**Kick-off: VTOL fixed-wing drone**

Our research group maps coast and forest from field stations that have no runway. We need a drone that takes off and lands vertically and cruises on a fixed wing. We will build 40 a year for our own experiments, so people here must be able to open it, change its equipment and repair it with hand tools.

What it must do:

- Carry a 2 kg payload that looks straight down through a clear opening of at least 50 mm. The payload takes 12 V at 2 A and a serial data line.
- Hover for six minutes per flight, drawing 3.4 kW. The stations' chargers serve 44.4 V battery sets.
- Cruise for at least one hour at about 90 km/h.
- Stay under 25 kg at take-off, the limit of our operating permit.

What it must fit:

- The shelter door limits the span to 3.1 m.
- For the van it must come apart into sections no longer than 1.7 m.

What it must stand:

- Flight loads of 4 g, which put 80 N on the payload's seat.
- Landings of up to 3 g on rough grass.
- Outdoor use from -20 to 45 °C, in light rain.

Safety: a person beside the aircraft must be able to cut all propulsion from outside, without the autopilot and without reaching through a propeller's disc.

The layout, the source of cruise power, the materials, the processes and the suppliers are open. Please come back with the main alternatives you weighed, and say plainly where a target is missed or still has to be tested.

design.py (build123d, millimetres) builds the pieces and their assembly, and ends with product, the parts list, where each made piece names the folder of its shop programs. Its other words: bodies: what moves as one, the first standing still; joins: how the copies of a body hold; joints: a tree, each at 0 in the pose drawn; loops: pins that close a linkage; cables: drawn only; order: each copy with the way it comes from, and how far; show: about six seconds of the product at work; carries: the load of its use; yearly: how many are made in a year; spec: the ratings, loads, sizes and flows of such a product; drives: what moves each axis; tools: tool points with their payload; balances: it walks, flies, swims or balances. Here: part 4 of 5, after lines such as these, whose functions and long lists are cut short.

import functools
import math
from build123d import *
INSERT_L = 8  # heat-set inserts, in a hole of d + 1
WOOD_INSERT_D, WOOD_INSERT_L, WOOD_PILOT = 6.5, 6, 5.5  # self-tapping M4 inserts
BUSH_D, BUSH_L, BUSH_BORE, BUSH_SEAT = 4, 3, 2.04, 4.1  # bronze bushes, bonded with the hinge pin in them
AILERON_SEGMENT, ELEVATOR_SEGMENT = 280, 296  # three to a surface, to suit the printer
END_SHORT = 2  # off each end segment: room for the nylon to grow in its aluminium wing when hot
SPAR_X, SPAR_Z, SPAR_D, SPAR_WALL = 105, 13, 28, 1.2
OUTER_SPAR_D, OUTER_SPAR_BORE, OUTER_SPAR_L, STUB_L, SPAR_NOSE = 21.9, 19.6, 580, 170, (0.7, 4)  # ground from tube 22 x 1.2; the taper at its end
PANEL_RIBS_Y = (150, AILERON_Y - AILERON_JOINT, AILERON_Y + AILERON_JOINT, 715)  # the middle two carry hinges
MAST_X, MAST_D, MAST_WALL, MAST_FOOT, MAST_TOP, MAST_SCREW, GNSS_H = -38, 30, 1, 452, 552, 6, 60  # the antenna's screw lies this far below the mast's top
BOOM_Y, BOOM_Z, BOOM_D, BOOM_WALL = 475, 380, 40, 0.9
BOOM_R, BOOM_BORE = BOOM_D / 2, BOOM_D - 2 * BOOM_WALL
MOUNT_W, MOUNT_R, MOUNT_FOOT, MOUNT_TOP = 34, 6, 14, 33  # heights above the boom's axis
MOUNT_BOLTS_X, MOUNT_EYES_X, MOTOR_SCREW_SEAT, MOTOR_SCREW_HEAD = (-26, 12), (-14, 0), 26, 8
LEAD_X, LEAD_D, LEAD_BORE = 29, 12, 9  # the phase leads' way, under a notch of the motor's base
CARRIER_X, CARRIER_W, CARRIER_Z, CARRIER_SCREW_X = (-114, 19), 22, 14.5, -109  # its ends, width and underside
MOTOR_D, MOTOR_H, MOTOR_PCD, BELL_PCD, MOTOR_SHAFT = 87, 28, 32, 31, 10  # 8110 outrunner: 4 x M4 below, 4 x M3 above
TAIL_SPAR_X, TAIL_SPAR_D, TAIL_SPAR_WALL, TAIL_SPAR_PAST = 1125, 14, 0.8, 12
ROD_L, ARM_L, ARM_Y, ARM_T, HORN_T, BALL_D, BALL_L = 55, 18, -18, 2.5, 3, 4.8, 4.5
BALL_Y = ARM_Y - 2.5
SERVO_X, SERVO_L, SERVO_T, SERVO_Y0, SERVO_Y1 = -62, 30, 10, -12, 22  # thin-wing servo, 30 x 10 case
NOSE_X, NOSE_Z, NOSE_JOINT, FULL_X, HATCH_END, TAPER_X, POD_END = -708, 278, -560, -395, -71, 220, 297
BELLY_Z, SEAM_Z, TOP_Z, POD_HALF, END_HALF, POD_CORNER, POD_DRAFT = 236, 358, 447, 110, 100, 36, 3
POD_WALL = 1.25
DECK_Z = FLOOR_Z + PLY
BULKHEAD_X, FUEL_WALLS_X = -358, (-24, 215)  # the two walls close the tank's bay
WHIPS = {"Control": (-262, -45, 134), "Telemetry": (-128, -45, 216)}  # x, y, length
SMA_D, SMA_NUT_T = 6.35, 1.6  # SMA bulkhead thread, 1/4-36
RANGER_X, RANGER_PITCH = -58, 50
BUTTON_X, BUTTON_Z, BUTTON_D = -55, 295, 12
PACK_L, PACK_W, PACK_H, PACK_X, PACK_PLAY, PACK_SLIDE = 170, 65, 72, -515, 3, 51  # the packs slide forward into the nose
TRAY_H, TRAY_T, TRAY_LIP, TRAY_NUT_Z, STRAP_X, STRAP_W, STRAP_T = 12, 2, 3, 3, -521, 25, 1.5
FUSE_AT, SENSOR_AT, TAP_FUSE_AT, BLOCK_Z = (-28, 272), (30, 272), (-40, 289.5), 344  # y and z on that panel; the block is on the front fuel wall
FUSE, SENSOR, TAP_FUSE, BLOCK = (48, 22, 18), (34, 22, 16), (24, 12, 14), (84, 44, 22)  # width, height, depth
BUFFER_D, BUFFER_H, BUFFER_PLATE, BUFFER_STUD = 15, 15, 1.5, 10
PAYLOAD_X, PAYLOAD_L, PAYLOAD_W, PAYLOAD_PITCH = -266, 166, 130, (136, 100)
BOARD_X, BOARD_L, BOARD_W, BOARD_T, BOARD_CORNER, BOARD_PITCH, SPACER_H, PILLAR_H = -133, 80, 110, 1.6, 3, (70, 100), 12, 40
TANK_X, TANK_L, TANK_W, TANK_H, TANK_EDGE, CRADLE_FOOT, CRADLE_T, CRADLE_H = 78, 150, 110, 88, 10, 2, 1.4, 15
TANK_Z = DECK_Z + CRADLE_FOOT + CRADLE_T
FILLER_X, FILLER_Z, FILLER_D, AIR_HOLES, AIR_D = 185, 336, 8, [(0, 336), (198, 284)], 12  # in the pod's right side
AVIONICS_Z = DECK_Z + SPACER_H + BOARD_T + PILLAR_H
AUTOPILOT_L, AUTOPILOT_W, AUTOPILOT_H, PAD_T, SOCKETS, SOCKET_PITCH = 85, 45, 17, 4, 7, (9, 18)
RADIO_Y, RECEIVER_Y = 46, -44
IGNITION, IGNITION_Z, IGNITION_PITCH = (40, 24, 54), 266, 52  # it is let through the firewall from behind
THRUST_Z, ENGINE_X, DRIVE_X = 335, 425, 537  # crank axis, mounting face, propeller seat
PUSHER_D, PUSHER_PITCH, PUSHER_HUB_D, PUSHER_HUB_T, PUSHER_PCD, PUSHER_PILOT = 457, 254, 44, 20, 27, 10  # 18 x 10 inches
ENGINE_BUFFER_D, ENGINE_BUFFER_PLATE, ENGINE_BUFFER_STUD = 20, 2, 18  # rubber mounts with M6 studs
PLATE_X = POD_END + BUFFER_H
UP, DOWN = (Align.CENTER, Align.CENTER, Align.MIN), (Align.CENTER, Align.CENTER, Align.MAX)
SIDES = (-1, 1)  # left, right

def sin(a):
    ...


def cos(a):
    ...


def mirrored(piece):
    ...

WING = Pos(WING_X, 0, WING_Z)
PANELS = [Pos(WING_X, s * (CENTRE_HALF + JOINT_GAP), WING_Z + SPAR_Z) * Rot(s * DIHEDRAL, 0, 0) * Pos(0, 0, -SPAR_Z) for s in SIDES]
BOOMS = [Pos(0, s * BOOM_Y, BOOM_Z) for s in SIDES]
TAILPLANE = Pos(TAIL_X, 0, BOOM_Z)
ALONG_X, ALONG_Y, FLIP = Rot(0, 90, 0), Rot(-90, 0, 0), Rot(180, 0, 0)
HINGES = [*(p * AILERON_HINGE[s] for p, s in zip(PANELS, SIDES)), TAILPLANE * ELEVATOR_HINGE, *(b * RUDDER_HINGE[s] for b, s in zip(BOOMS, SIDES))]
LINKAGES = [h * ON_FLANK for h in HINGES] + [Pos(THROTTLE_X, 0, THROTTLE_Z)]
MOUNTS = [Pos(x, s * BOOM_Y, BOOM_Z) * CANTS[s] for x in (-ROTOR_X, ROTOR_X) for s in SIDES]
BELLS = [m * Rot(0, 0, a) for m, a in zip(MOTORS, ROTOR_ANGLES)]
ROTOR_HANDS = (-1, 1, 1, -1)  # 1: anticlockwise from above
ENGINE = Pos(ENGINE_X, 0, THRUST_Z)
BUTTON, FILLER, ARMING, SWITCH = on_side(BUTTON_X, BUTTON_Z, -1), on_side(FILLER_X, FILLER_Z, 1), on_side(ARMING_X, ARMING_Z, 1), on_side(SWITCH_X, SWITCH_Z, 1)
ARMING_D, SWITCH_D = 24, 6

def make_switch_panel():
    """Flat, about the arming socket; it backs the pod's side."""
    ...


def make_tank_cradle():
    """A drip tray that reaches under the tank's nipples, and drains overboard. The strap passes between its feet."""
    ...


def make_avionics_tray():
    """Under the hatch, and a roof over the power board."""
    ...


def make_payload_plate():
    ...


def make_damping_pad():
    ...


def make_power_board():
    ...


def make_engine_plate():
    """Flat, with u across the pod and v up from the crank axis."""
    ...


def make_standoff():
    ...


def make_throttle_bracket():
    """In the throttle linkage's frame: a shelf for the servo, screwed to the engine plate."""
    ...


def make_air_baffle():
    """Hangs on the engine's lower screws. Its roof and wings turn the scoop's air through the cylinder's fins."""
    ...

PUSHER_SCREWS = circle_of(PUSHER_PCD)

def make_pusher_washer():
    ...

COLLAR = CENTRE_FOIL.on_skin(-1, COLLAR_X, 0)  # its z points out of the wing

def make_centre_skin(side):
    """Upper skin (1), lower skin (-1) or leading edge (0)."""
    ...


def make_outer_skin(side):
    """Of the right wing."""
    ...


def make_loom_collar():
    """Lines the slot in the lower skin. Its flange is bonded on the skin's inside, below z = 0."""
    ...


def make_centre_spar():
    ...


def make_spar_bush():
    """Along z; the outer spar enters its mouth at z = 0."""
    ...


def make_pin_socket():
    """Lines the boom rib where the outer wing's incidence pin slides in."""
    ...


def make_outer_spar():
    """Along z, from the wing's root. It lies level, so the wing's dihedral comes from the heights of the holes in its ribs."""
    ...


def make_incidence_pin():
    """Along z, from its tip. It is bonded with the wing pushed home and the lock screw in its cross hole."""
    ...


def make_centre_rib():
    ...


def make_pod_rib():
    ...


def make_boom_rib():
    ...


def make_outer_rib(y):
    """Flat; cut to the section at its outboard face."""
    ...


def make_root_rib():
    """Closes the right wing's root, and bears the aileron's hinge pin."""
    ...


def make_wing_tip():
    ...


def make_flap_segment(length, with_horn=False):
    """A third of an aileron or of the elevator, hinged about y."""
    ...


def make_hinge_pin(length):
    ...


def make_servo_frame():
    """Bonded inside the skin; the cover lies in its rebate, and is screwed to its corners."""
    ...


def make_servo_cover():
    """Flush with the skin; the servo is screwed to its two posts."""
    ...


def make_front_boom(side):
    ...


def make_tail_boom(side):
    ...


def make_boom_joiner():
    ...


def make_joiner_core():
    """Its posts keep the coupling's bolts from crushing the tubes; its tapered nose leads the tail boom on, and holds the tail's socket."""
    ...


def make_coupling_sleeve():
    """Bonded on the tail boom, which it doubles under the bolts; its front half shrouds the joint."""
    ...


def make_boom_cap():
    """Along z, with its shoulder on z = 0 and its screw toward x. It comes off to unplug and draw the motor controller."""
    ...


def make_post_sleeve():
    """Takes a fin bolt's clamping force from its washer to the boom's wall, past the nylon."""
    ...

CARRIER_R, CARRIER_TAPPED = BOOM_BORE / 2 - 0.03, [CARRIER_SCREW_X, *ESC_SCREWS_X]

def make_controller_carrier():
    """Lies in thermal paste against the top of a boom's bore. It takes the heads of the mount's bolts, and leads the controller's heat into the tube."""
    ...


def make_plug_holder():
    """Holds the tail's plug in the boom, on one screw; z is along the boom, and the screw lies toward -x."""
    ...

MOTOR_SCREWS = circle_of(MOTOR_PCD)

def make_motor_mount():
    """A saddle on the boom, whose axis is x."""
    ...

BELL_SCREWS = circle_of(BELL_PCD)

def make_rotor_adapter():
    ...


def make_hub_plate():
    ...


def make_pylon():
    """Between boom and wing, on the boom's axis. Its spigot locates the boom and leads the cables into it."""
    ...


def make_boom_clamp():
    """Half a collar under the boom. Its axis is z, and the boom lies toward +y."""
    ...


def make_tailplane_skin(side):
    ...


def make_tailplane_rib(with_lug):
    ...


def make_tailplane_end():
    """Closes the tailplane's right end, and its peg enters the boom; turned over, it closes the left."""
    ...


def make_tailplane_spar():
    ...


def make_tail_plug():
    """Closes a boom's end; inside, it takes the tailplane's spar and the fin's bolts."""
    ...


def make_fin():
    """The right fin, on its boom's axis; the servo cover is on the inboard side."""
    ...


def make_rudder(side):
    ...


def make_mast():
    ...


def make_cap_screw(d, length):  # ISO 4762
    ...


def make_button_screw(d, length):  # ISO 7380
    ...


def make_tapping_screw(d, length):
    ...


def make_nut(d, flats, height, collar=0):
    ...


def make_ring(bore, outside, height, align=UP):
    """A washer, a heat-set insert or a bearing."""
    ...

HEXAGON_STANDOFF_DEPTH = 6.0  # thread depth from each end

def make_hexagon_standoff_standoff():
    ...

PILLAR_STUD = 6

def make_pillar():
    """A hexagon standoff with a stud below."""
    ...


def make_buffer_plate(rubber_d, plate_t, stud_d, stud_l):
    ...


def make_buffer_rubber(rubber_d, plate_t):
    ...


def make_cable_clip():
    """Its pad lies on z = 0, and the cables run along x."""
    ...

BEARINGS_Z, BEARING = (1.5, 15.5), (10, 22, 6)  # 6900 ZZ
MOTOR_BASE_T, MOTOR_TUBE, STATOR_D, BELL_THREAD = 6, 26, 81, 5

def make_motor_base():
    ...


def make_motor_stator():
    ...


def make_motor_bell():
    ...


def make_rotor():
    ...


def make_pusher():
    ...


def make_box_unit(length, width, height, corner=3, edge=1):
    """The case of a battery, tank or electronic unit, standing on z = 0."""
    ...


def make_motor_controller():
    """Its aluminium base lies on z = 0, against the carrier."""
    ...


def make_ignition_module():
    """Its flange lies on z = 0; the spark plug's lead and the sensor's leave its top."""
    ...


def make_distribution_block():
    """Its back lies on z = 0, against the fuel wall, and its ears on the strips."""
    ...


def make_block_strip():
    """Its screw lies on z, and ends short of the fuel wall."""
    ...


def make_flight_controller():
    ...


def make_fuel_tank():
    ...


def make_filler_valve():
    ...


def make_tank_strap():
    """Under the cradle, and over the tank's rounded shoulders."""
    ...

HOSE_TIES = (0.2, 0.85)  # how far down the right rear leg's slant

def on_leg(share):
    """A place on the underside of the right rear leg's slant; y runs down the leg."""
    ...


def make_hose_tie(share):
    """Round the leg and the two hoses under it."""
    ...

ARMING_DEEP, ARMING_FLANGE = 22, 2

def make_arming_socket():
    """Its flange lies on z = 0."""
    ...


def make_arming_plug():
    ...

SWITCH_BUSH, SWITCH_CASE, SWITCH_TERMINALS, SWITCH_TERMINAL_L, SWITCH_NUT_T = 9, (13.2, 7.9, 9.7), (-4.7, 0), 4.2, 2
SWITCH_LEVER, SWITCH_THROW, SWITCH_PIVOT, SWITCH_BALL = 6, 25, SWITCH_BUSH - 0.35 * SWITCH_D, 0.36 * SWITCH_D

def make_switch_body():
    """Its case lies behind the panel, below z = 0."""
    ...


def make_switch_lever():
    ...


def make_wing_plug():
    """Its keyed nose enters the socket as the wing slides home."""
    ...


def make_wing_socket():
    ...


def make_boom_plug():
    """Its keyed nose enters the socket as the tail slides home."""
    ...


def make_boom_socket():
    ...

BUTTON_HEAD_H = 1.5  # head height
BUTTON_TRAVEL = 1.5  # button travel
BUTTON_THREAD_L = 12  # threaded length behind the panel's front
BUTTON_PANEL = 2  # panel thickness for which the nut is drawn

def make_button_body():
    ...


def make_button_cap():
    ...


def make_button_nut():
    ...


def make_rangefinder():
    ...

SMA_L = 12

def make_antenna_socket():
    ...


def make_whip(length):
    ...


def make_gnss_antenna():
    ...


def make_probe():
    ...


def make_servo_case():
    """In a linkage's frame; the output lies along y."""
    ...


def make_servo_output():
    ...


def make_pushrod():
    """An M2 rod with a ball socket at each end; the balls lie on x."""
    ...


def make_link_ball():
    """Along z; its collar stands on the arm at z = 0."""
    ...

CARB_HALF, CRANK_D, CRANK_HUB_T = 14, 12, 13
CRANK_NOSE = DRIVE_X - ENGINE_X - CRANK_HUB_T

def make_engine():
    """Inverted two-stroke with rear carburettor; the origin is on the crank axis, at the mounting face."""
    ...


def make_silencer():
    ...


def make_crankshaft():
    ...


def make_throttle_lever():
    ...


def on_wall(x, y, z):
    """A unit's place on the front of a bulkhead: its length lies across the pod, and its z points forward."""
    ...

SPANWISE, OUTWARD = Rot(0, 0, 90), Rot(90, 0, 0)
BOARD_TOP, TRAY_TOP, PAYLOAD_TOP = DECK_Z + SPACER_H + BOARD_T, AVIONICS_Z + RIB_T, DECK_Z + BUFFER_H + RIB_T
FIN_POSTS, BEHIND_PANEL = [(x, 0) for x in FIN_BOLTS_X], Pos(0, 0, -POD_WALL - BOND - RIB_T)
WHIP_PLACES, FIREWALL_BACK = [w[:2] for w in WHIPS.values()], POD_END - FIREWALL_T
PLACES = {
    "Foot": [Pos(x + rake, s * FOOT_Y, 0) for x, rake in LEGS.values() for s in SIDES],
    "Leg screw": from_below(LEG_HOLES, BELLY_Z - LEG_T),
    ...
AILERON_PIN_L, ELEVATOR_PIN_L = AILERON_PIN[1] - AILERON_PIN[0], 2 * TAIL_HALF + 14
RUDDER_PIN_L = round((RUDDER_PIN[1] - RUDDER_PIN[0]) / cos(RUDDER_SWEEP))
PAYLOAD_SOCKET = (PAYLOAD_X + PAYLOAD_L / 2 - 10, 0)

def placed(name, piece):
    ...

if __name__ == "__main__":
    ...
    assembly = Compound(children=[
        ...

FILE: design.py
        on_wall(BULKHEAD_X, *FUSE_AT) * make_box_unit(*FUSE),  # Main fuse-1
        on_wall(BULKHEAD_X, *TAP_FUSE_AT) * make_box_unit(*TAP_FUSE),  # Board fuse-1
        on_wall(BULKHEAD_X, *SENSOR_AT) * make_box_unit(*SENSOR),  # Current sensor-1
        on_wall(FUEL_WALLS_X[0], 0, BLOCK_Z) * make_distribution_block(),  # Distribution block-1
        *placed("Block strip", make_block_strip()),  # Block strip
        *placed("Block screw", make_tapping_screw(2.9, 9.5)),  # Block screw
        ARMING * BEHIND_PANEL * make_switch_panel(),  # Switch panel-1
        ARMING * make_arming_socket(),  # Arming socket-1
        ARMING * Pos(0, 0, ARMING_FLANGE) * make_arming_plug(),  # Arming plug-1
        *placed("Arming screw", make_button_screw(3, 12)),  # Arming screw
        *placed("Arming nut", make_nut(3, 5.5, 2.4, 1.6)),  # Arming nut
        SWITCH * BEHIND_PANEL * make_switch_body(),  # Ignition switch body-1
        SWITCH * BEHIND_PANEL * make_switch_lever(),  # Ignition switch lever-1
        *placed("Switch nut", make_nut(SWITCH_D, 8, SWITCH_NUT_T)),  # Switch nut
        *placed("Cable clip", make_cable_clip()),  # Cable clip
        *placed("Buffer rubber", make_buffer_rubber(BUFFER_D, BUFFER_PLATE)),  # Buffer rubber
        *placed("Buffer plate", make_buffer_plate(BUFFER_D, BUFFER_PLATE, 4, BUFFER_STUD)),  # Buffer plate
        *placed("Wave washer", make_ring(4.3, 9, 0.5)),  # Wave washer
        *placed("Buffer nut", make_nut(4, 7, 3.2, 1.8)),  # Buffer nut
        *placed("Engine buffer rubber", make_buffer_rubber(ENGINE_BUFFER_D, ENGINE_BUFFER_PLATE)),  # Engine buffer rubber
        *placed("Engine buffer plate", make_buffer_plate(ENGINE_BUFFER_D, ENGINE_BUFFER_PLATE, 6, ENGINE_BUFFER_STUD)),  # Engine buffer plate
        *placed("Engine buffer nut", make_nut(6, 10, 5.2, 1.8)),  # Engine buffer nut
        *placed("Firewall washer", make_ring(6.4, 18, 1.6)),  # Firewall washer
        *placed("Firewall nut, thread lock", make_nut(6, 10, 5.2)),  # Firewall nut, thread lock
        Pos(PAYLOAD_X, 0, DECK_Z + BUFFER_H) * make_payload_plate(),  # Payload plate-1
        Pos(*PAYLOAD_SOCKET, PAYLOAD_TOP) * make_box_unit(14, 26, 10, 2),  # Payload socket-1
        Pos(BOARD_X, 0, DECK_Z + SPACER_H) * make_power_board(),  # Power board-1
        *placed("Board spacer", make_hexagon_standoff_standoff()),  # Board spacer
        *placed("Spacer screw, locking patch", make_button_screw(3, 10)),  # Spacer screw, locking patch
        *placed("Tray pillar", make_pillar()),  # Tray pillar
        Pos(RANGER_X, 0, BELLY_Z) * FLIP * make_rangefinder(),  # Rangefinder-1
        *placed("Rangefinder screw", make_button_screw(3, 14)),  # Rangefinder screw
        *placed("Rangefinder nut", make_nut(3, 5.5, 2.4, 1.6)),  # Rangefinder nut
        *placed("Antenna socket", make_antenna_socket()),  # Antenna socket
        *placed("Antenna nut", make_nut(SMA_D, 8, SMA_NUT_T)),  # Antenna nut
        Pos(*WHIP_PLACES[0], BELLY_Z - SMA_NUT_T) * FLIP * make_whip(WHIPS["Control"][2]),  # Control antenna-1
        Pos(*WHIP_PLACES[1], BELLY_Z - SMA_NUT_T) * FLIP * make_whip(WHIPS["Telemetry"][2]),  # Telemetry antenna-1
        BUTTON * make_button_body(),  # Safety button body-1
        BUTTON * make_button_cap(),  # Safety button cap-1
        BUTTON * Pos(0, 0, BUTTON_PANEL - POD_WALL - 0.02) * make_button_nut(),  # Safety button nut-1
        *placed("Filler valve", make_filler_valve()),  # Filler valve

        *placed("Filler nut", make_nut(FILLER_D, 10, 2)),  # Filler nut
        Pos(TANK_X, 0, DECK_Z) * make_tank_cradle(),  # Tank cradle-1
        Pos(TANK_X, 0, TANK_Z) * make_fuel_tank(),  # Fuel tank-1
        Pos(TANK_X, 0, DECK_Z + CRADLE_FOOT) * make_tank_strap(),  # Tank strap-1
        on_leg(HOSE_TIES[0]) * make_hose_tie(HOSE_TIES[0]),  # Upper hose tie-1
        on_leg(HOSE_TIES[1]) * make_hose_tie(HOSE_TIES[1]),  # Lower hose tie-1
        Pos(BOARD_X, 0, AVIONICS_Z) * make_avionics_tray(),  # Avionics tray-1
        *placed("Tray screw, locking patch", make_button_screw(3, 8)),  # Tray screw, locking patch
        Pos(BOARD_X, 0, TRAY_TOP) * make_damping_pad(),  # Damping pad-1
        Pos(BOARD_X, 0, TRAY_TOP + PAD_T) * make_flight_controller(),  # Flight controller-1
        Pos(BOARD_X, RADIO_Y, TRAY_TOP) * make_box_unit(57, 33, 13),  # Telemetry radio-1
        Pos(BOARD_X, RECEIVER_Y, TRAY_TOP) * make_box_unit(40, 24, 10),  # Control receiver-1
        Plane.YZ.offset(POD_END).location * Pos(0, IGNITION_Z) * make_ignition_module(),  # Ignition module-1
        *placed("Ignition screw", make_tapping_screw(2.9, 9.5)),  # Ignition screw
        Pos() * make_air_baffle(),  # Air baffle-1
        Plane.YZ.offset(PLATE_X).location * Pos(0, THRUST_Z) * make_engine_plate(),  # Engine plate-1
        *placed("Engine standoff", make_standoff()),  # Engine standoff
        *placed("Standoff screw, thread lock", make_cap_screw(5, 16)),  # Standoff screw, thread lock
        ENGINE * make_engine(),  # Engine-1
        ENGINE * make_silencer(),  # Silencer-1
        ENGINE * make_crankshaft(),  # Crankshaft-1
        LINKAGES[5] * make_throttle_lever(),  # Throttle lever-1
        LINKAGES[5] * make_throttle_bracket(),  # Throttle bracket-1
        *placed("Bracket screw", make_tapping_screw(2.9, 9.5)),  # Bracket screw
        Plane((DRIVE_X + PUSHER_HUB_T, 0, THRUST_Z), x_dir=(0, 1, 0), z_dir=(-1, 0, 0)).location * mirrored(make_pusher()),  # Pusher propeller-1
        Pos(DRIVE_X + PUSHER_HUB_T, 0, THRUST_Z) * ALONG_X * make_pusher_washer(),  # Pusher washer-1
        *placed("Pusher screw, thread lock", make_cap_screw(5, 35)),  # Pusher screw, thread lock
        WING * make_centre_skin(1),  # Centre upper skin-1
        WING * make_centre_skin(-1),  # Centre lower skin-1
        WING * make_centre_skin(0),  # Centre leading edge-1
        WING * COLLAR.location * make_loom_collar(),  # Loom collar-1
        *placed("Spar bush", make_spar_bush()),  # Spar bush
        WING * Pos(SPAR_X, 0, SPAR_Z) * SPANWISE * make_centre_spar(),  # Centre spar-1
        *placed("Pin socket", make_pin_socket()),  # Pin socket
        *placed("Centre rib", make_centre_rib()),  # Centre rib
        *placed("Pod rib", make_pod_rib()),  # Pod rib
        *placed("Boom rib", make_boom_rib()),  # Boom rib
        *placed("Wing insert", make_ring(5, 6, INSERT_L, DOWN)),  # Wing insert
        *placed("Wing washer", make_ring(5.3, 10, 1)),  # Wing washer
        *placed("Wing bolt, locking patch", make_cap_screw(5, 30)),  # Wing bolt, locking patch
        *placed("Wing lock screw, locking patch", make_cap_screw(3, 12)),  # Wing lock screw, locking patch
        Pos(MAST_X, 0, MAST_FOOT) * make_mast(),  # Antenna mast-1
        Pos(MAST_X, 0, MAST_TOP) * make_gnss_antenna(),  # Satellite antenna-1
        *placed("Mast screw, locking patch", make_button_screw(3, 6)),  # Mast screw, locking patch
        PANELS[0] * mirrored(make_outer_skin(1)),  # Left upper skin-1
        PANELS[0] * mirrored(make_outer_skin(-1)),  # Left lower skin-1
        PANELS[1] * make_outer_skin(1),  # Right upper skin-1
        PANELS[1] * make_outer_skin(-1),  # Right lower skin-1
        PANELS[0] * mirrored(make_outer_skin(0)),  # Left leading edge-1
        PANELS[1] * make_outer_skin(0),  # Right leading edge-1
        PANELS[0] * mirrored(make_root_rib()),  # Left root rib-1
        PANELS[1] * make_root_rib(),  # Right root rib-1
        PANELS[0] * mirrored(make_wing_tip()),  # Left wing tip-1
        PANELS[1] * make_wing_tip(),  # Right wing tip-1
        *placed("Outer spar", make_outer_spar()),  # Outer spar
        *placed("Incidence pin", make_incidence_pin()),  # Incidence pin
        *placed("Wing plug", make_wing_plug()),  # Wing plug
        *placed("Wing socket", make_wing_socket()),  # Wing socket
        *placed("Outer rib A", make_outer_rib(PANEL_RIBS_Y[0])),  # Outer rib A
        *placed("Outer rib B", make_outer_rib(PANEL_RIBS_Y[1])),  # Outer rib B
        *placed("Outer rib C", make_outer_rib(PANEL_RIBS_Y[2])),  # Outer rib C
        *placed("Outer rib D", make_outer_rib(PANEL_RIBS_Y[3])),  # Outer rib D
        *placed("Aileron middle", make_flap_segment(AILERON_SEGMENT, True)),  # Aileron middle
        *placed("Aileron end", make_flap_segment(AILERON_SEGMENT - END_SHORT)),  # Aileron end
        *placed("Aileron pin", make_hinge_pin(AILERON_PIN_L)),  # Aileron pin
        *placed("Hinge bush", make_ring(BUSH_BORE, BUSH_D, BUSH_L, DOWN)),  # Hinge bush
        *placed("Servo frame", make_servo_frame()),  # Servo frame
        *placed("Servo cover", make_servo_cover()),  # Servo cover
        *placed("Fin servo cover", make_servo_cover()),  # Fin servo cover
        *placed("Cover screw", make_tapping_screw(2.2, 6.5)),  # Cover screw
        *placed("Servo case", make_servo_case()),  # Servo case
        *placed("Servo output", make_servo_output()),  # Servo output
        *placed("Servo screw", make_tapping_screw(2.2, 6.5)),  # Servo screw
        *placed("Pushrod", make_pushrod()),  # Pushrod
        *placed("Link ball", make_link_ball()),  # Link ball
        *placed("Arm screw, thread lock", make_cap_screw(2, 8)),  # Arm screw, thread lock
        *placed("Horn screw", make_cap_screw(2, 10)),  # Horn screw
        *placed("Horn nut", make_nut(2, 4, 1.6, 0.6)),  # Horn nut
        BOOMS[0] * make_front_boom(-1),  # Left front boom-1
        BOOMS[1] * make_front_boom(1),  # Right front boom-1
        BOOMS[0] * make_tail_boom(-1),  # Left tail boom-1
        BOOMS[1] * make_tail_boom(1),  # Right tail boom-1
        *placed("Boom cap", make_boom_cap()),  # Boom cap
        *placed("Boom cap screw", make_tapping_screw(2.9, 9.5)),  # Boom cap screw
        *placed("Boom joiner", make_boom_joiner()),  # Boom joiner
        *placed("Joiner core", make_joiner_core()),  # Joiner core
        *placed("Boom plug", make_boom_plug()),  # Boom plug
        *placed("Boom socket", make_boom_socket()),  # Boom socket
        *placed("Coupling sleeve", make_coupling_sleeve()),  # Coupling sleeve
        *placed("Coupling bolt", make_cap_screw(4, 50)),  # Coupling bolt
        *placed("Coupling nut", make_nut(4, 7, 3.2, 1.8)),  # Coupling nut
        *placed("Pylon", make_pylon()),  # Pylon
        *placed("Boom clamp", make_boom_clamp()),  # Boom clamp
        *placed("Clamp screw, locking patch", make_cap_screw(5, 55)),  # Clamp screw, locking patch
        *placed("Plug holder", make_plug_holder()),  # Plug holder
        *placed("Holder screw", make_tapping_screw(2.9, 9.5)),  # Holder screw
        *placed("Controller carrier", make_controller_carrier()),  # Controller carrier
        *placed("Carrier screw, thread lock", make_button_screw(3, 6)),  # Carrier screw, thread lock
        *placed("Motor controller", make_motor_controller()),  # Motor controller
        *placed("Controller screw, locking patch", make_button_screw(3, 12)),  # Controller screw, locking patch
        *placed("Motor mount", make_motor_mount()),  # Motor mount
        *placed("Lead bush", make_ring(LEAD_BORE, LEAD_D + 0.5, 17, DOWN)),  # Lead bush
        *placed("Post sleeve", make_post_sleeve()),  # Post sleeve
        *placed("Post washer", make_ring(4.3, 8, 0.5)),  # Post washer
        *placed("Mount bolt, thread lock", make_cap_screw(4, 16)),  # Mount bolt, thread lock
        *placed("Motor screw, thread lock", make_cap_screw(4, 12)),  # Motor screw, thread lock
        *placed("Lift motor base", make_motor_base()),  # Lift motor base
        *placed("Lift motor stator", make_motor_stator()),  # Lift motor stator
        *placed("Lift motor bearing", make_ring(*BEARING)),  # Lift motor bearing
        *placed("Lift motor bell", make_motor_bell()),  # Lift motor bell
        *placed("Rotor adapter", make_rotor_adapter()),  # Rotor adapter
        *placed("Adapter screw, thread lock", make_cap_screw(3, 8)),  # Adapter screw, thread lock
        *placed("Clockwise rotor", mirrored(make_rotor())),  # Clockwise rotor
        *placed("Anticlockwise rotor", make_rotor()),  # Anticlockwise rotor
        *placed("Hub plate", make_hub_plate()),  # Hub plate
        *placed("Hub screw, thread lock", make_cap_screw(3, 16)),  # Hub screw, thread lock
        TAILPLANE * make_tailplane_skin(1),  # Tailplane upper skin-1
        TAILPLANE * make_tailplane_skin(-1),  # Tailplane lower skin-1
        TAILPLANE * make_tailplane_skin(0),  # Tailplane leading edge-1
        Pos(TAIL_SPAR_X, 0, BOOM_Z) * SPANWISE * make_tailplane_spar(),  # Tailplane spar-1
        *placed("Elevator rib", make_tailplane_rib(True)),  # Elevator rib
        *placed("Tailplane rib", make_tailplane_rib(False)),  # Tailplane rib
        *placed("Tailplane end", make_tailplane_end()),  # Tailplane end
        HINGES[2] * make_flap_segment(ELEVATOR_SEGMENT, True),  # Elevator middle-1
        *placed("Elevator end", make_flap_segment(ELEVATOR_SEGMENT - END_SHORT)),  # Elevator end
        HINGES[2] * Pos(0, -ELEVATOR_PIN_L / 2, 0) * ALONG_Y * make_hinge_pin(ELEVATOR_PIN_L),  # Elevator pin-1
        *placed("Tail plug", make_tail_plug()),  # Tail plug
        BOOMS[0] * mirrored(make_fin()),  # Left fin-1
        BOOMS[1] * make_fin(),  # Right fin-1
        BOOMS[0] * make_rudder(-1),  # Left rudder-1
        BOOMS[1] * make_rudder(1),  # Right rudder-1
        *placed("Rudder pin", make_hinge_pin(RUDDER_PIN_L)),  # Rudder pin
        *placed("Fin insert", make_ring(4, 5, INSERT_L, DOWN)),  # Fin insert
        *placed("Fin bolt, locking patch", make_cap_screw(4, 35)),  # Fin bolt, locking patch
        *placed("Airspeed probe", make_probe()),  # Airspeed probe
    ])


# ================================================================ the product
def n(name, *numbers):
    """Names of a piece's copies: those numbered, or all."""
    return [f"{name}-{k}" for k in numbers or range(1, len(PLACES.get(name, [0])) + 1)]


def nth(name, k, count):
    """The names of the k-th set of count copies."""
    return n(name, *range((k - 1) * count + 1, k * count + 1))


def point(frame, *p):
    return [round(v, 4) for v in (frame * Pos(*p)).position]


def way(frame, *d):
    return [round(v, 6) for v in (frame * Pos(*d)).position - frame.position]


def made(names, material, finish, **more):
    return {name: {"folder": name.lower().replace(" ", "_"), "material": material, "finish": finish, **more} for name in names.split(", ")}


def standard(names, size, finish="stainless steel"):
    return {name: {"bought": size, "finish": finish} for name in names.split("; ")}


def unit(name, material, finish, grams, *threads, **more):
    return {"bought": name, "material": material, "finish": finish, "grams": grams, **({"threads": list(threads)} if threads else {}), **more}


PITCH = {2: 0.4, 3: 0.5, 4: 0.7, 5: 0.8, SMA_D: 0.706, FILLER_D: 0.75, WOOD_INSERT_D: -0.8, BUTTON_D: 0.75, SWITCH_D: 0.75}


def thread(d, a, b, male=False, pitch=None):
    return {"male": male, "d": d, "pitch": pitch or PITCH[d], "from": list(a), "to": list(b)}


RED, DARK, BLACK, NYLON = "#a3122b paint", "#24272b paint", "#141517 paint", "dark grey plastic"
BRIGHT = "#c8ccd0 anodised"
SAFETY_BUTTON = "panel push button 12 mm, momentary, flush, 2 A"
LIFT_MOTOR = "brushless outrunner motor 8110, 200 KV, 44.4 V, 2400 W, sensorless, with 400 mm leads and bullet plugs"
SERVO = "digital thin-wing servo 30 x 10, metal gears, magnetic encoder, 7.4 V, 1.1 N m, with arm"
ENGINE_UNIT = "two-stroke petrol engine 35 cc, 2.8 kW, rear exhaust, with carburettor, silencer and Hall sensor"
BUFFER, PUSHROD, ARMING_UNIT = "rubber buffer mount 15 x 15 M4, two studs 10 mm, chloroprene", "pushrod M2 with two ball links, 55 between centres", "anti-spark panel connector 60 V 220 A with loop plug"
ENGINE_BUFFER = "rubber buffer mount 20 x 15 M6, two studs 18 mm, chloroprene"
IGNITION_SWITCH = "sealed on-off switch with short toggle, two lugs, bush M6x0.75, 3 A"

# A locking patch is polyamide on the thread: it can be used again, and doesn't craze ASA as liquid thread lock does.
pieces = {
    **made("Pod tub, Hatch", "ASA", RED),
    **made("Centre upper skin, Left upper skin, Right upper skin, Centre leading edge, Left leading edge, Right leading edge", "aluminium 5052-H32", RED),
    **made("Centre lower skin, Left lower skin, Right lower skin, Tailplane upper skin, Tailplane lower skin, Tailplane leading edge", "aluminium 5052-H32", DARK),
    **made("Air baffle, Seam strip", "aluminium 5052-H32", "aluminium"),
    **made("Camera window", "acrylic", "clear"),
    **made("Nose cone, Wing saddle, Wing fairing, Cowl, Left wing tip, Right wing tip, Left fin, Right fin, Left rudder, Right rudder", "PA12", RED),
    **made("Left root rib, Right root rib, Aileron middle, Aileron end, Elevator middle, Elevator end, Tailplane end, Servo cover", "PA12", DARK),
    **made("Fin servo cover", "PA12", RED, folder="servo_cover"),
    **made("Pylon, Boom cap, Tail plug", "PA12", BLACK),
    **made("Battery tray, Tank cradle, Throttle bracket, Pod rib, Boom rib, Servo frame, Loom collar, Plug holder, Joiner core", "PA12", NYLON),
    **made("Foot", "PA12", "grey plastic"),
    **made("Floor, Bulkhead, Front fuel wall, Rear fuel wall, Firewall, Switch panel, Payload plate, Avionics tray, Centre rib, Outer rib A, Outer rib B, Outer rib C, Outer rib D, Elevator rib, Tailplane rib", "plywood", "plywood"),
    **made("Left longeron, Right longeron, Block strip", "spruce", "spruce"),
    **made("Damping pad", "foam", "black foam"),
    **made("Front leg bow", "aluminium 7075-T6", "#b4beb8 paint"),
    **made("Rear leg bow", "aluminium 7075-T6", BLACK),
    **made("Left front boom, Right front boom, Left tail boom, Right tail boom", "aluminium 7075-T6", BLACK),
    **made("Antenna mast", "aluminium 6061-T6", BLACK),
    **made("Centre spar, Outer spar, Tailplane spar, Boom joiner", "aluminium 7075-T6", BRIGHT),
    **made("Spar bush, Pin socket, Incidence pin, Coupling sleeve", "aluminium 6061-T6", BRIGHT),
    **made("Engine plate, Engine standoff, Pusher washer", "aluminium 6061-T6", "aluminium"),
    **made("Motor mount", "aluminium 6061-T6", "grey anodised", threads=[thread(4, (x, 0, BOOM_R), (x, 0, MOUNT_TOP)) for x in MOUNT_BOLTS_X]),
    **made("Controller carrier", "aluminium 6061-T6", BRIGHT, threads=[thread(3, (x, 0, CARRIER_Z), (x, 0, CARRIER_R)) for x in CARRIER_TAPPED]),
    **made("Boom clamp, Rotor adapter, Hub plate", "aluminium 6061-T6", "black anodised"),
    **made("Aileron pin, Elevator pin, Rudder pin, Post sleeve", "stainless steel 304", "stainless steel"),
    **made("Power board", "FR4", "green"),
    **standard("Hatch screw, locking patch; Cowl screw, locking patch", "ISO7380 M4x10"),
    **standard("Leg screw", "ISO7380 M4x20"),
    **standard("Spacer screw, locking patch", "ISO7380 M3x10"),
    **standard("Carrier screw, thread lock; Mast screw, locking patch", "ISO7380 M3x6"),
    **standard("Rangefinder screw", "ISO7380 M3x14"),
    **standard("Tray screw, locking patch", "ISO7380 M3x8"),
    **standard("Arming screw; Controller screw, locking patch", "ISO7380 M3x12"),
    **standard("Standoff screw, thread lock", "ISO4762 M5x16"),
    **standard("Pusher screw, thread lock", "ISO4762 M5x35"),
    **standard("Wing bolt, locking patch", "ISO4762 M5x30"),
    **standard("Clamp screw, locking patch", "ISO4762 M5x55"),  # 0.8 N m, which leaves the clamp's slit open
    **standard("Coupling bolt", "ISO4762 M4x50"),
    **standard("Fin bolt, locking patch", "ISO4762 M4x35"),
    **standard("Mount bolt, thread lock", "ISO4762 M4x16"),  # 2 N m
    **standard("Motor screw, thread lock", "ISO4762 M4x12"),
    **standard("Hub screw, thread lock", "ISO4762 M3x16"),
    **standard("Wing lock screw, locking patch", "ISO4762 M3x12"),
    **standard("Adapter screw, thread lock", "ISO4762 M3x8"),
    **standard("Horn screw", "ISO4762 M2x10"),
    **standard("Arm screw, thread lock", "ISO4762 M2x8"),
    **standard("Cover screw; Servo screw", "TAPPING 2.2x6.5"),
    **standard("Bracket screw; Boom cap screw; Holder screw; Ignition screw; Block screw", "TAPPING 2.9x9.5"),
    **standard("Leg nut; Coupling nut; Buffer nut", "ISO10511 M4"),
    **standard("Rangefinder nut; Arming nut", "ISO10511 M3"),
    **standard("Horn nut", "ISO10511 M2"),
    **standard("Engine buffer nut", "ISO7040 M6"),
    **standard("Firewall nut, thread lock", "ISO4032 M6"),  # 2 N m, which doesn't crush the plywood
    **standard("Wave washer", "DIN137 M4"),
    **standard("Wing washer", "ISO7089 M5"),
    **standard("Wing insert", "INSERT M5x8", "brass"),
    **standard("Fin insert; Rail insert", "INSERT M4x8", "brass"),
    "Large washer": unit("large washer ISO7093 M4, 12 x 1", "stainless steel", "stainless steel", 0.8),
    "Firewall washer": unit("large washer ISO7093 M6, 18 x 1.6", "stainless steel", "stainless steel", 2.8),
    "Post washer": unit("small washer ISO7092 M4, 8 x 0.5", "stainless steel", "stainless steel", 0.15),
    "Cable clip": unit("self-adhesive cable clip 18 mm, 20 x 20 pad, opens and latches", "PA6", "black plastic", 1.6),
    "Wood insert": unit("self-tapping threaded insert M4 x 6, outside 6.5", "brass", "brass", 1, thread(4, (0, 0, 0), (0, 0, -WOOD_INSERT_L)),
                        thread(WOOD_INSERT_D, (0, 0, 0), (0, 0, -WOOD_INSERT_L), True)),
    "Board spacer": unit("hexagon standoff M3 x 12, female-female, 5.5 across flats, brass", "brass", "brass", 2.11,
                         *[thread(3, (0, 0, z), (0, 0, HEXAGON_STANDOFF_DEPTH)) for z in (0, SPACER_H)]),
    "Tray pillar": unit("hexagon standoff M3 x 40, male-female, 5.5 across flats, aluminium", "aluminium", "aluminium", 2.8,
                        thread(3, (0, 0, 0), (0, 0, -PILLAR_STUD), True), thread(3, (0, 0, PILLAR_H), (0, 0, PILLAR_H - HEXAGON_STANDOFF_DEPTH))),
    "Hinge bush": unit("plain bush 2 x 4 x 3, sintered bronze", "sintered bronze", "bronze", 0.2),
    "Hatch seal": unit("self-adhesive closed-cell foam tape 8 x 2", "foam", "black foam", 0.4, flexible=True),
    "Nose seal": unit("self-adhesive closed-cell foam tape 5 x 0.5", "foam", "black foam", 0.1, flexible=True),
    "Upper hose tie": unit("cable tie 2.5 x 100", "PA6", "black plastic", 0.2, flexible=True),
    "Lower hose tie": unit("cable tie 2.5 x 100", "PA6", "black plastic", 0.2, flexible=True),
    "Grommet": unit("rubber grommet for a 10 mm hole, bore 7, 6 mm panel", "rubber NBR", "black rubber", 0.6, flexible=True),
    "Wall grommet": unit("rubber grommet for a 10 mm hole, bore 7, 3 mm panel", "rubber NBR", "black rubber", 0.5, flexible=True),  # filled with fuel-proof sealant
    "Aerial grommet": unit("rubber grommet for a 5 mm hole, 5 x 3, 1.5 mm panel", "rubber EPDM", "black rubber", 0.2, flexible=True),
    "Lead bush": unit("rubber cable bush 12.5 x 9 x 17", "rubber EPDM", "black rubber", 1, flexible=True),
    "Buffer rubber": unit(BUFFER, "rubber CR", "black rubber", 2.6, flexible=True),
    "Buffer plate": unit(BUFFER, "zinc steel", "zinc steel", 2.9, thread(4, (0, 0, 0), (0, 0, -BUFFER_STUD), True)),
    "Engine buffer rubber": unit(ENGINE_BUFFER, "rubber CR", "black rubber", 4.2, flexible=True),
    "Engine buffer plate": unit(ENGINE_BUFFER, "zinc steel", "zinc steel", 8.6, thread(6, (0, 0, 0), (0, 0, -ENGINE_BUFFER_STUD), True, pitch=1)),
    # The packs go in before the tail goes on, and are changed one at a time: without both, the tail is heavy.
    "Battery": unit("lithium polymer battery 22.2 V 12 Ah, 25 C, with balance lead, protection and thermistor", "lithium cells", "blue plastic", 1620),
    "Battery strap": unit("hook-and-loop strap 25 x 500", "fabric", "black fabric", 13, flexible=True),
    "Servo battery": unit("lithium polymer battery 7.4 V 1.8 Ah, 25 C, with balance lead and protection", "lithium cells", "blue plastic", 92),
    "Servo battery strap": unit("hook-and-loop strap 25 x 200", "fabric", "black fabric", 5, flexible=True),
    "Tank strap": unit("hook-and-loop strap 25 x 500", "fabric", "black fabric", 13, flexible=True),
    "Arming socket": unit(ARMING_UNIT, "PA6", "yellow plastic", 22),
    "Arming plug": unit(ARMING_UNIT, "PA6", "yellow plastic", 18),
    "Ignition switch body": unit(IGNITION_SWITCH, "nickel brass", "nickel", 3.2, thread(SWITCH_D, (0, 0, 0), (0, 0, SWITCH_BUSH), True)),
    "Ignition switch lever": unit(IGNITION_SWITCH, "nickel brass", "chrome", 0.6),
    "Switch nut": unit("thin panel nut M6x0.75, hexagon 8, 2 thick", "nickel brass", "nickel", 0.4, thread(SWITCH_D, (0, 0, 0), (0, 0, SWITCH_NUT_T))),
    "Wing plug": unit("keyed push-in plug, 3 poles, 5 A, 12 mm", "brass in PA6", "black plastic", 3),
    "Wing socket": unit("keyed push-in socket, 3 poles, 5 A, 12 mm", "brass in PA6", "black plastic", 3),
    "Boom plug": unit("keyed floating plug, 2 poles 60 A and 8 poles 5 A, 22 mm", "brass in PA6", "black plastic", 12),
    "Boom socket": unit("keyed floating socket, 2 poles 60 A and 8 poles 5 A, 22 mm", "brass in PA6", "black plastic", 12),
    "Main fuse": unit("bolt-down fuse 58 V 200 A in a covered holder", "PA6", "black plastic", 32),
    "Board fuse": unit("blade fuse 58 V 5 A in a covered holder", "PA6", "black plastic", 5),
    "Distribution block": unit("covered power distribution block 60 V 250 A with two ears, four plug outlets with 60 A fuses", "copper in PA6", "black plastic", 85),
    "Payload socket": unit("keyed payload socket, 12 V 2 A and serial data", "brass in PA6", "black plastic", 4),
    "Current sensor": unit("Hall current sensor module 250 A, 5 V", "ABS", "black plastic", 22),
    "Rangefinder": unit("laser rangefinder 40 m, 5 V, 0.5 W", "ABS", "black plastic", 25),
    "Antenna socket": unit("SMA bulkhead socket 1/4-36 on coaxial lead", "brass", "gold", 4, thread(SMA_D, (0, 0, 0), (0, 0, -SMA_L), True)),
    "Antenna nut": unit("SMA panel nut 1/4-36, hexagon 8, 1.6 thick", "brass", "gold", 0.3, thread(SMA_D, (0, 0, 0), (0, 0, SMA_NUT_T))),
    "Control antenna": unit("whip antenna 2.4 GHz, SMA", "TPU", "black plastic", 10, thread(SMA_D, (0, 0, 0), (0, 0, 8))),
    "Telemetry antenna": unit("whip antenna 900 MHz, SMA", "TPU", "black plastic", 18, thread(SMA_D, (0, 0, 0), (0, 0, 8))),
    "Satellite antenna": unit("GNSS helix antenna with receiver and compass, spigot tapped M3, 5 V, 0.5 W", "PC", "black plastic", 45,
                              thread(3, (MAST_D / 2 - MAST_WALL - 0.1, 0, -MAST_SCREW), (7, 0, -MAST_SCREW))),
    "Safety button body": unit(SAFETY_BUTTON, "stainless steel 304", "stainless steel", 5, thread(BUTTON_D, (0, 0, 0), (0, 0, -BUTTON_THREAD_L), True)),
    "Safety button cap": unit(SAFETY_BUTTON, "stainless steel 304", "stainless steel", 0.8),
    "Safety button nut": unit(SAFETY_BUTTON, "nickel brass", "nickel", 1.1, thread(BUTTON_D, (0, 0, -BUTTON_PANEL), (0, 0, -BUTTON_PANEL - 3))),
    "Filler valve": unit("self-closing petrol filler valve with cap, bulkhead M8x0.75", "aluminium", "aluminium", 5, thread(FILLER_D, (0, 0, 0), (0, 0, -10), True)),
    "Filler nut": unit("thin panel nut M8x0.75, hexagon 10, 2 thick, brass", "brass", "brass", 0.6, thread(FILLER_D, (0, 0, 0), (0, 0, 2))),
    "Fuel tank": unit("petrol tank 1.3 litres with clunk and filter; barbed feed, fill and vent nipples with spring clips", "HDPE", "white plastic", 130),
    "Flight controller": unit("flight controller with two inertial units and barometer, 5 V, 3 W, backed up from its servo rail", "ABS", "black plastic", 60),
    "Telemetry radio": unit("telemetry radio 900 MHz, 5 V, 1 W", "aluminium", "aluminium", 25),
    "Control receiver": unit("radio control receiver 2.4 GHz, 5 V, 0.5 W", "ABS", "black plastic", 12),
    "Ignition module": unit("electronic ignition 7.4 V, 4 W, with opto cut-off, flanged", "aluminium", "aluminium", 125),
    "Airspeed probe": unit("pitot probe 4 mm with airspeed sensor, 5 V", "aluminium", "aluminium", 6),
    "Engine": unit(ENGINE_UNIT, "aluminium", "aluminium", 720),
    "Silencer": unit(ENGINE_UNIT, "aluminium", "dark grey anodised", 110),
    "Crankshaft": unit(ENGINE_UNIT, "steel", "blackened steel", 220, *[thread(5, (CRANK_NOSE + CRANK_HUB_T, y, z), (CRANK_NOSE, y, z)) for y, z in PUSHER_SCREWS]),
    "Throttle lever": unit(ENGINE_UNIT, "brass", "brass", 6, thread(2, (0, ARM_Y, -ARM_L), (0, ARM_Y + ARM_T, -ARM_L))),
    "Pusher propeller": unit("pusher propeller 18 x 10 inches, left hand, beech", "beech", "beech", 75),
    "Servo case": unit(SERVO, "aluminium", "red anodised", 25),
    "Servo output": unit(SERVO, "aluminium", "aluminium", 3, thread(2, (-ROD_L, ARM_Y, -ARM_L), (-ROD_L, ARM_Y + ARM_T, -ARM_L))),
    "Pushrod": unit(PUSHROD, "stainless steel", "stainless steel", 2),
    "Link ball": unit(PUSHROD, "stainless steel", "stainless steel", 0.3),
    "Motor controller": unit("brushless motor controller 60 V 80 A, CAN, with active brake, potted, cooled through its base", "aluminium", "black anodised", 52),
    "Lift motor base": unit(LIFT_MOTOR, "aluminium", "grey anodised", 38, *[thread(4, (x, y, 0), (x, y, MOTOR_BASE_T)) for x, y in MOTOR_SCREWS]),
    "Lift motor stator": unit(LIFT_MOTOR, "copper on silicon steel", "copper", 140),
    "Lift motor bearing": unit(LIFT_MOTOR, "bearing steel", "steel", 9),
    "Lift motor bell": unit(LIFT_MOTOR, "aluminium and steel", "black anodised", 95, *[thread(3, (x, y, MOTOR_H), (x, y, MOTOR_H - BELL_THREAD)) for x, y in BELL_SCREWS]),
    "Clockwise rotor": unit("propeller 21 x 8 inches, carbon, clockwise", "carbon fibre", "black plastic", 44),
    "Anticlockwise rotor": unit("propeller 21 x 8 inches, carbon, anticlockwise", "carbon fibre", "black plastic", 44),
}

# ---------------------------------------------------------------- what moves
HANDS = ("Left", "Right")
ROTORS = ("front left rotor", "front right rotor", "rear left rotor", "rear right rotor")
PROPELLERS = ("Clockwise rotor-1", "Anticlockwise rotor-1", "Anticlockwise rotor-2", "Clockwise rotor-2")
CONTROLS = {  # its pieces and its travel to each side
    "left aileron": (n("Aileron middle", 1) + nth("Aileron end", 1, 2), 20),
    "right aileron": (n("Aileron middle", 2) + nth("Aileron end", 2, 2), 20),
    "elevator": (n("Elevator middle") + n("Elevator end"), 25),
    "left rudder": (n("Left rudder"), 25),
    "right rudder": (n("Right rudder"), 25),
    "throttle": (n("Throttle lever"), 37.5),
}


def flap_bushes(k):
    """The bushes that are bonded in the k-th control surface."""
    return nth("Hinge bush", k, 6)[2:] if k < 4 else nth("Hinge bush", k + 6, 2) if k < 6 else []


def lug_bushes(k):
    return nth("Hinge bush", k, 6)[:2]


bodies, joints, loops, drives = {"frame": n("Pod tub")}, [], [], []
for k, (name, bell, hand) in enumerate(zip(ROTORS, BELLS, ROTOR_HANDS), 1):
    bodies[name] = n("Lift motor bell", k) + n("Rotor adapter", k) + nth("Adapter screw, thread lock", k, 4) + [PROPELLERS[k - 1]] + n("Hub plate", k) + nth("Hub screw, thread lock", k, 2)
    joints.append({"name": name, "type": "hinge", "on": "frame", "moves": name, "at": point(bell, 0, 0, 14), "axis": way(bell, 0, 0, 1)})
    drives.append({"joint": name, "by": n("Lift motor stator", k) + n("Lift motor bell", k), "rated": 1.8, "peak": 2.6, "speed": 40800, "brake": False})  # at 38 and 55 A
bodies["pusher"] = n("Crankshaft") + n("Pusher propeller") + n("Pusher washer") + n("Pusher screw, thread lock")
joints.append({"name": "pusher", "type": "hinge", "on": "frame", "moves": "pusher", "at": point(ENGINE, 75, 0, 0), "axis": [1, 0, 0]})
drives.append({"joint": "pusher", "by": ["Engine-1", "Crankshaft-1"], "rated": 2.8, "peak": 3.3, "speed": 48000, "brake": False})
for k, ((name, (copies, travel)), frame) in enumerate(zip(CONTROLS.items(), LINKAGES), 1):
    servo, rod, axis = f"{name} servo", f"{name} rod", way(frame, 0, 1, 0)
    bodies[servo] = n("Servo output", k) + n("Link ball", 2 * k - 1) + n("Arm screw, thread lock", k)
    bodies[rod] = n("Pushrod", k)
    bodies[name] = copies + flap_bushes(k) + n("Link ball", 2 * k) + (n("Horn screw", k) + n("Horn nut", k) if k < 6 else n("Arm screw, thread lock", 7))
    joints += [{"name": servo, "type": "hinge", "on": "frame", "moves": servo, "at": point(frame, -ROD_L, SERVO_Y0 + 2, 0), "axis": axis, "range": [-travel, travel]},
               {"name": rod, "type": "hinge", "on": servo, "moves": rod, "at": point(frame, -ROD_L, BALL_Y, -ARM_L), "axis": axis},
               {"name": name, "type": "hinge", "on": "frame", "moves": name, "at": point(frame, 0, 0, 0), "axis": axis}]
    loops.append({"type": "ball", "between": [rod, name], "at": point(frame, 0, BALL_Y, -ARM_L), "axis": axis})
    drives.append({"joint": servo, "by": n("Servo case", k) + n("Servo output", k), "rated": 0.4, "peak": 1.1, "speed": 400, "brake": False})
bodies["safety button"] = n("Safety button cap")
joints.append({"name": "safety button", "type": "slide", "on": "frame", "moves": "safety button", "at": point(BUTTON, 0, 0, BUTTON_HEAD_H), "axis": way(BUTTON, 0, 0, -1), "range": [0, BUTTON_TRAVEL]})
bodies["ignition switch"] = n("Ignition switch lever")
joints.append({"name": "ignition switch", "type": "hinge", "on": "frame", "moves": "ignition switch", "at": point(SWITCH * BEHIND_PANEL, 0, 0, SWITCH_PIVOT), "axis": way(SWITCH, 0, 1, 0),
               "range": [0, SWITCH_THROW], "holds_by": n("Ignition switch body") + n("Ignition switch lever")})


# ---------------------------------------------------------------- what is bonded, tied and pressed in
def bonded(these, those):
    """Toughened acrylic adhesive; the aluminium's glue faces are etched and primed."""
    return [[a, b, "glue"] for a in these for b in those]


def taped(these, those):
    return bonded(these, those)


def heat_set(inserts, host):
    return [[insert, host, "press"] for insert in inserts]


def tied(these, strap):
    """Drawn tight, and closed by hook and loop or a ratchet."""
    return [[copy, f"{strap}-1", "tie"] for copy in these]


def skins_of(name):
    return n(f"{name} upper skin") + n(f"{name} lower skin")


def lapped(name):
    """The skins lap on each other at the rear, and under the leading edge."""
    upper, lower = skins_of(name)
    return bonded([upper], [lower]) + bonded(n(f"{name} leading edge"), [upper, lower])


def bushed(k, lugs, middle, ends):
    return [[a, b, "glue"] for a, b in zip(lugs + middle * 2 + ends, nth("Hinge bush", k, 6))] + bonded(middle, ends)


LONGERONS, FUEL_WALLS = n("Left longeron") + n("Right longeron"), n("Front fuel wall") + n("Rear fuel wall")
joins = [
    *bonded(n("Pod tub"), n("Floor") + n("Bulkhead") + FUEL_WALLS + n("Firewall") + n("Nose cone") + LONGERONS + n("Wing saddle") + n("Camera window") + n("Switch panel") + n("Seam strip")),
    *bonded(n("Bulkhead") + FUEL_WALLS, n("Floor") + LONGERONS),
    *bonded(n("Wing saddle"), FUEL_WALLS + n("Firewall") + LONGERONS + n("Hatch seal")), *bonded(n("Nose cone"), n("Nose seal")),
    *bonded(n("Floor"), n("Firewall") + n("Tank cradle")), *bonded(n("Front fuel wall"), n("Block strip")),
    *taped(n("Bulkhead"), n("Current sensor") + n("Main fuse") + n("Board fuse")), *taped(n("Pod tub"), n("Cable clip")), *taped(n("Payload plate"), n("Payload socket")),
    *taped(n("Avionics tray"), n("Damping pad") + n("Telemetry radio") + n("Control receiver")), *taped(n("Damping pad"), n("Flight controller")),
    *[[bush, mount, "press"] for bush, mount in zip(n("Lead bush"), n("Motor mount"))],
    *heat_set(n("Rail insert"), "Nose cone-1"), *heat_set(nth("Wing insert", 1, 4), "Wing saddle-1"),
    *tied(n("Battery") + n("Battery tray"), "Battery strap"), *tied(n("Servo battery") + n("Bulkhead"), "Servo battery strap"), *tied(n("Fuel tank") + n("Tank cradle"), "Tank strap"),
    *tied(n("Rear leg bow"), "Upper hose tie"), *tied(n("Rear leg bow"), "Lower hose tie"),
    *bonded(n("Front leg bow"), n("Foot", 1, 2)), *bonded(n("Rear leg bow"), n("Foot", 3, 4)),
    # Spars and skins are of one metal, so every rib on a spar is bonded to both.
    *bonded(n("Pod rib") + n("Centre rib") + n("Boom rib"), skins_of("Centre") + n("Centre spar")), *lapped("Centre"), *bonded(n("Centre spar"), n("Spar bush")),
    *bonded(n("Centre lower skin"), n("Loom collar")), *bonded(n("Wing fairing"), n("Centre upper skin") + n("Centre leading edge")),
    *bonded(n("Antenna mast"), n("Wing fairing")),
    *bonded(n("Elevator rib") + n("Tailplane rib") + n("Tailplane end"), skins_of("Tailplane") + n("Tailplane spar")), *lapped("Tailplane"),
    *bonded(n("Tailplane lower skin"), n("Servo frame", 3)),
    *bushed(3, n("Elevator rib"), n("Elevator middle"), n("Elevator end")), *bonded(n("Elevator pin"), n("Tailplane end", 2)),
]
for k, (hand, s) in enumerate(zip(HANDS, SIDES), 1):
    skins, ribs = skins_of(hand), n(f"{hand} root rib") + [f"Outer rib {c}-{k}" for c in "ABCD"]
    joins += [
        *bonded(ribs, skins), *bonded(ribs[:-1], n("Outer spar", k)), *lapped(hand), *bonded(skins[1:], n("Servo frame", k)),
        *bonded(n(f"{hand} wing tip"), skins + n("Aileron pin", k)), *bonded(n(f"{hand} root rib"), n("Incidence pin", k) + n("Wing plug", k)),
        *bushed(k, ribs[2:4][::s], n("Aileron middle", k), nth("Aileron end", k, 2)), *bonded(n("Boom rib", k), n("Pin socket", k) + n("Wing socket", k)),
        *bonded(n(f"{hand} front boom"), n("Boom joiner", k)),
        *bonded(n("Joiner core", k), n("Boom joiner", k) + n("Boom socket", k)), *bonded(n("Plug holder", k), n("Boom plug", k)),
        *heat_set(nth("Wing insert", k + 1, 4), f"Boom rib-{k}"), *heat_set(nth("Fin insert", k, 2), f"{hand} fin-1"),
        *bonded(n(f"{hand} tail boom"), n("Coupling sleeve", k) + n("Tail plug", k)),  # the plug is eased by hand where its tube is tight
        *bonded(n(f"{hand} fin"), n("Rudder pin", k) + n("Airspeed probe", k)), *bonded(n(f"{hand} rudder"), flap_bushes(k + 3)),  # the rudder pin at its foot only: its top slides in the fin's cap
    ]

# ---------------------------------------------------------------- order of assembly
ABOVE, BELOW, AFT, AHEAD = [0, 0, 1], [0, 0, -1], [1, 0, 0], [-1, 0, 0]


def put(copies, side=None, travel=0):
    return [{"put": copies, **({"from": side, "travel": travel} if side else {})}]


def in_turn(copies, side, travel):
    return [step for copy in copies for step in put([copy], side, travel)]


def driven(copies, travel):
    """Screws, nuts and inserts, each along its own axis."""
    by_way = {}
    for copy in copies:
        name, _, k = copy.rpartition("-")
        by_way.setdefault(tuple(way(PLACES[name][int(k) - 1], 0, 0, 1)), []).append(copy)
    return [step for side, same in by_way.items() for step in put(same, list(side), travel)]


def group(name, steps, side, travel):
    """Built aside, then put in as one."""
    return [{"group": name, "steps": steps}, *put([f"@{name}"], side, travel)]


def buffers(kind, side):
    return [step for k in (1, 2, 3, 4) for step in put(n(f"{kind} rubber", k) + nth(f"{kind} plate", k, 2), side, 160)]


def servo_on(k, carrier):
    return put(carrier) + put(n("Servo case", k) + n("Servo output", k), way(LINKAGES[k - 1], 0, 0, 1), 40) + driven(nth("Servo screw", k, 2), 10)


def rod_on(k):
    ends = n("Horn screw", k) if k < 6 else n("Arm screw, thread lock", 7)
    return put(n("Pushrod", k) + nth("Link ball", k, 2), way(LINKAGES[k - 1], 0, -1, 0), 30) + driven(n("Arm screw, thread lock", k) + ends, 12) + (driven(n("Horn nut", k), 6) if k < 6 else [])


def linkage(k):
    return group(f"servo {k}", servo_on(k, [(n("Servo cover") + n("Fin servo cover"))[k - 1]]), way(LINKAGES[k - 1], 0, 0, -1), 30) + driven(nth("Cover screw", k, 4), 10) + rod_on(k)


def from_ends(k, copies):
    """A pair, each from its own end of the k-th hinge."""
    return [step for copy, s in zip(copies, SIDES) for step in put([copy], way(HINGES[k - 1], 0, s, 0), 12)]


def flap(k, middle, ends):
    steps = put(middle) + from_ends(k, flap_bushes(k)[:2]) + from_ends(k, ends) + from_ends(k, flap_bushes(k)[2:])
    return from_ends(k, lug_bushes(k)) + group(f"control surface {k}", steps, way(HINGES[k - 1], 1, 0, 0), 40)


def lower_skin(k, skin, frame):
    return group(f"lower skin {k}", put(skin) + put(n("Servo frame", k), way(frame, 0, 0, 1), 30), way(frame, 0, 0, -1), 40)

def lift_drive(k, connector=()):
    """The motor's leads are drawn out at the boom's front end and plugged to the controller; its carrier then slides in, and stops short of their hole.
    A tail boom's connector is plugged to the controller outside too, and follows it in on its short leads."""
    up = way(MOUNTS[k - 1], 0, 0, 1)
    carrier = put(n("Controller carrier", k)) + put(n("Motor controller", k), way(MOUNTS[k - 1], 0, 0, -1), 30) + driven(nth("Controller screw, locking patch", k, 2), 20)
    motor = put(n("Motor mount", k)) + driven(n("Lead bush", k), 20)
    motor += put(n("Lift motor base", k) + n("Lift motor stator", k) + nth("Lift motor bearing", k, 2) + n("Lift motor bell", k), up, 20)
    motor += driven(nth("Motor screw, thread lock", k, 4), 30) + put(n("Rotor adapter", k), up, 20) + driven(nth("Adapter screw, thread lock", k, 4), 50)
    return (group(f"lift motor {k}", motor, up, 20) + group(f"controller {k}", carrier, AHEAD, 300) + list(connector)
            + driven(n("Carrier screw, thread lock", k), 15) + driven(nth("Mount bolt, thread lock", k, 2), 60))


def outer_wing(k):
    hand, s, panel = HANDS[k - 1], SIDES[k - 1], PANELS[k - 1]
    steps = put(n("Outer spar", k)) + in_turn(n(f"{hand} root rib") + [f"Outer rib {c}-{k}" for c in "ABC"], [0, s, 0], OUTER_SPAR_L + 20)
    steps += put(n("Incidence pin", k) + n("Wing plug", k), [0, -s, 0], 30) + lower_skin(k, n(f"{hand} lower skin"), panel)
    steps += in_turn(n("Outer rib D", k) + n(f"{hand} wing tip") + n(f"{hand} upper skin"), way(panel, 0, 0, 1), 50) + put(n(f"{hand} leading edge"), AHEAD, 40)
    steps += flap(k, n("Aileron middle", k), nth("Aileron end", k, 2)) + put(n("Aileron pin", k), way(HINGES[k - 1], 0, s, 0), AILERON_PIN_L + 20) + linkage(k)
    return group(f"{hand} wing", steps, [0, s, 0], STUB_L + 10)


def front_boom(k):
    joiner = put(n("Boom joiner", k)) + put(n("Joiner core", k), AFT, 110) + put(n("Boom socket", k), AFT, 30)
    steps = put(n(f"{HANDS[k - 1]} front boom")) + lift_drive(k) + put(n("Boom cap", k), AHEAD, 30) + driven(n("Boom cap screw", k), 15)
    steps += group(f"joiner {k}", joiner, AFT, 110) + put(n("Pylon", k), ABOVE, 30)
    steps += put(n("Aerial grommet"), BELOW, 15) if k == 1 else []
    return group(f"front boom {k}", steps, BELOW, 80) + put(nth("Boom clamp", k, 2), BELOW, 30) + driven(nth("Clamp screw, locking patch", k, 4), 60)


def tail_side(k):
    hand, s = HANDS[k - 1], SIDES[k - 1]
    connector = group(f"tail connector {k}", put(n("Plug holder", k)) + put(n("Boom plug", k), AHEAD, 30), AHEAD, 190)
    boom = put(n(f"{hand} tail boom")) + put(n("Coupling sleeve", k), AHEAD, 60) + lift_drive(k + 2, connector)
    boom += driven(n("Holder screw", k), 15) + put(n("Tail plug", k), AFT, 200)
    rudder = put(n(f"{hand} rudder")) + driven(flap_bushes(k + 3), 10)
    fin = put(n(f"{hand} fin")) + driven(nth("Fin insert", k, 2), 30) + put(n("Airspeed probe", k), AHEAD, 100) + group(f"rudder {k}", rudder, AFT, 100)
    fin += driven(n("Rudder pin", k), RUDDER_PIN_L + 20) + linkage(k + 3)
    bolts = put(nth("Post sleeve", k, 2), BELOW, 50) + driven(nth("Post washer", k, 2), 20) + driven(nth("Fin bolt, locking patch", k, 2), 60)
    return group(f"tail boom {k}", boom, [0, s, 0], 50) + group(f"fin {k}", fin, ABOVE, 30) + bolts


frame_steps = (put(n("Floor")) + put(n("Bulkhead") + FUEL_WALLS, ABOVE, 20) + put(n("Left longeron"), [0, -1, 0], 30) + put(n("Right longeron"), [0, 1, 0], 30)
               + put(n("Firewall"), AFT, 20) + driven(n("Wood insert") + n("Grommet") + n("Wall grommet"), 15))
engine_steps = (put(n("Engine plate")) + buffers("Engine buffer", AHEAD) + driven(n("Engine buffer nut"), 20) + put(n("Engine standoff"), AFT, 20) + driven(n("Standoff screw, thread lock", 1, 2, 3, 4), 30)
                + group("throttle servo", servo_on(6, n("Throttle bracket")), AFT, 130) + driven(n("Bracket screw"), 30)
                + put(n("Engine") + n("Crankshaft") + n("Throttle lever"), AFT, 80) + in_turn(n("Air baffle") + n("Silencer"), BELOW, 100)
                + driven(n("Standoff screw, thread lock", 5, 6, 7, 8), 25) + rod_on(6))
centre_steps = put(n("Pod rib", 1)) + in_turn(n("Centre spar") + n("Pod rib", 2), [0, 1, 0], 600)
for s, ribs in zip(SIDES, (nth("Centre rib", 1, 3) + n("Boom rib", 1), nth("Centre rib", 2, 3) + n("Boom rib", 2))):
    centre_steps += in_turn(ribs + n("Pin socket", 1 + (s > 0)) + n("Wing socket", 1 + (s > 0)) + nth("Spar bush", 1 + (s > 0), 2), [0, s, 0], 400)
centre_steps += (driven(n("Wing insert")[4:], 20) + group("centre lower skin", put(n("Centre lower skin")) + put(n("Loom collar"), way(COLLAR.location, 0, 0, -1), 20), BELOW, 40)
                 + put(n("Centre upper skin"), ABOVE, 50) + put(n("Centre leading edge"), AHEAD, 40)
                 + put(n("Wing fairing"), [-sin(20), 0, cos(20)], 60) + in_turn(n("Antenna mast") + n("Satellite antenna"), ABOVE, 40)
                 + driven(n("Mast screw, locking patch"), 15))
tail_steps = put(n("Tailplane spar"))
for k, s in enumerate(SIDES, 1):
    tail_steps += in_turn(n("Elevator rib", k) + n("Tailplane rib", k) + n("Tailplane end", k), [0, s, 0], 360)
tail_steps += (lower_skin(3, n("Tailplane lower skin"), TAILPLANE) + put(n("Tailplane upper skin"), ABOVE, 40) + put(n("Tailplane leading edge"), AHEAD, 40)
               + flap(3, n("Elevator middle"), n("Elevator end")) + put(n("Elevator pin"), [0, 1, 0], ELEVATOR_PIN_L + 20) + linkage(3) + tail_side(1) + tail_side(2))
INTO_NOSE = [[0, 0, TRAY_LIP + 0.5], [PACK_SLIDE, 0, 0], [0, 0, 180]]
order = [
    *put(n("Pod tub")), *group("pod frame", frame_steps, ABOVE, 140), *put(n("Camera window"), ABOVE, 160),
    *group("nose", put(n("Nose cone")) + driven(n("Rail insert"), 15), ABOVE, 140), *driven(n("Seam strip"), 30),
    *put(n("Safety button body") + n("Safety button cap"), way(BUTTON, 0, 0, 1), 30), *put(n("Safety button nut"), way(BUTTON, 0, 0, -1), 30), *driven(n("Cable clip"), 15),
    *put(n("Switch panel"), way(ARMING, 0, 0, -1), 30), *put(n("Ignition switch body") + n("Ignition switch lever"), way(SWITCH, 0, 0, -1), 30), *driven(n("Switch nut"), 25),
    *put(n("Arming socket") + n("Arming plug"), way(ARMING, 0, 0, 1), 30),  # the loop plug comes out again until the aircraft is ready to fly
    *driven(n("Arming screw"), 20), *driven(n("Arming nut"), 50), *driven(n("Filler valve"), 25), *driven(n("Filler nut"), 25),
    {"put": n("Battery tray"), "path": [[PACK_SLIDE + 5, 0, 0], [0, 0, 180]]}, *driven(nth("Large washer", 1, 4), 20),
    *group("front legs", put(n("Front leg bow")) + put(n("Foot", 1, 2), BELOW, 20), BELOW, 30),
    *group("rear legs", put(n("Rear leg bow")) + put(n("Foot", 3, 4), BELOW, 20), BELOW, 30),
    *driven(n("Leg screw"), 30), *driven(n("Leg nut"), 30),
    *put(n("Rangefinder"), BELOW, 20), *driven(n("Rangefinder screw"), 20), *driven(n("Rangefinder nut") + n("Antenna socket"), 20),
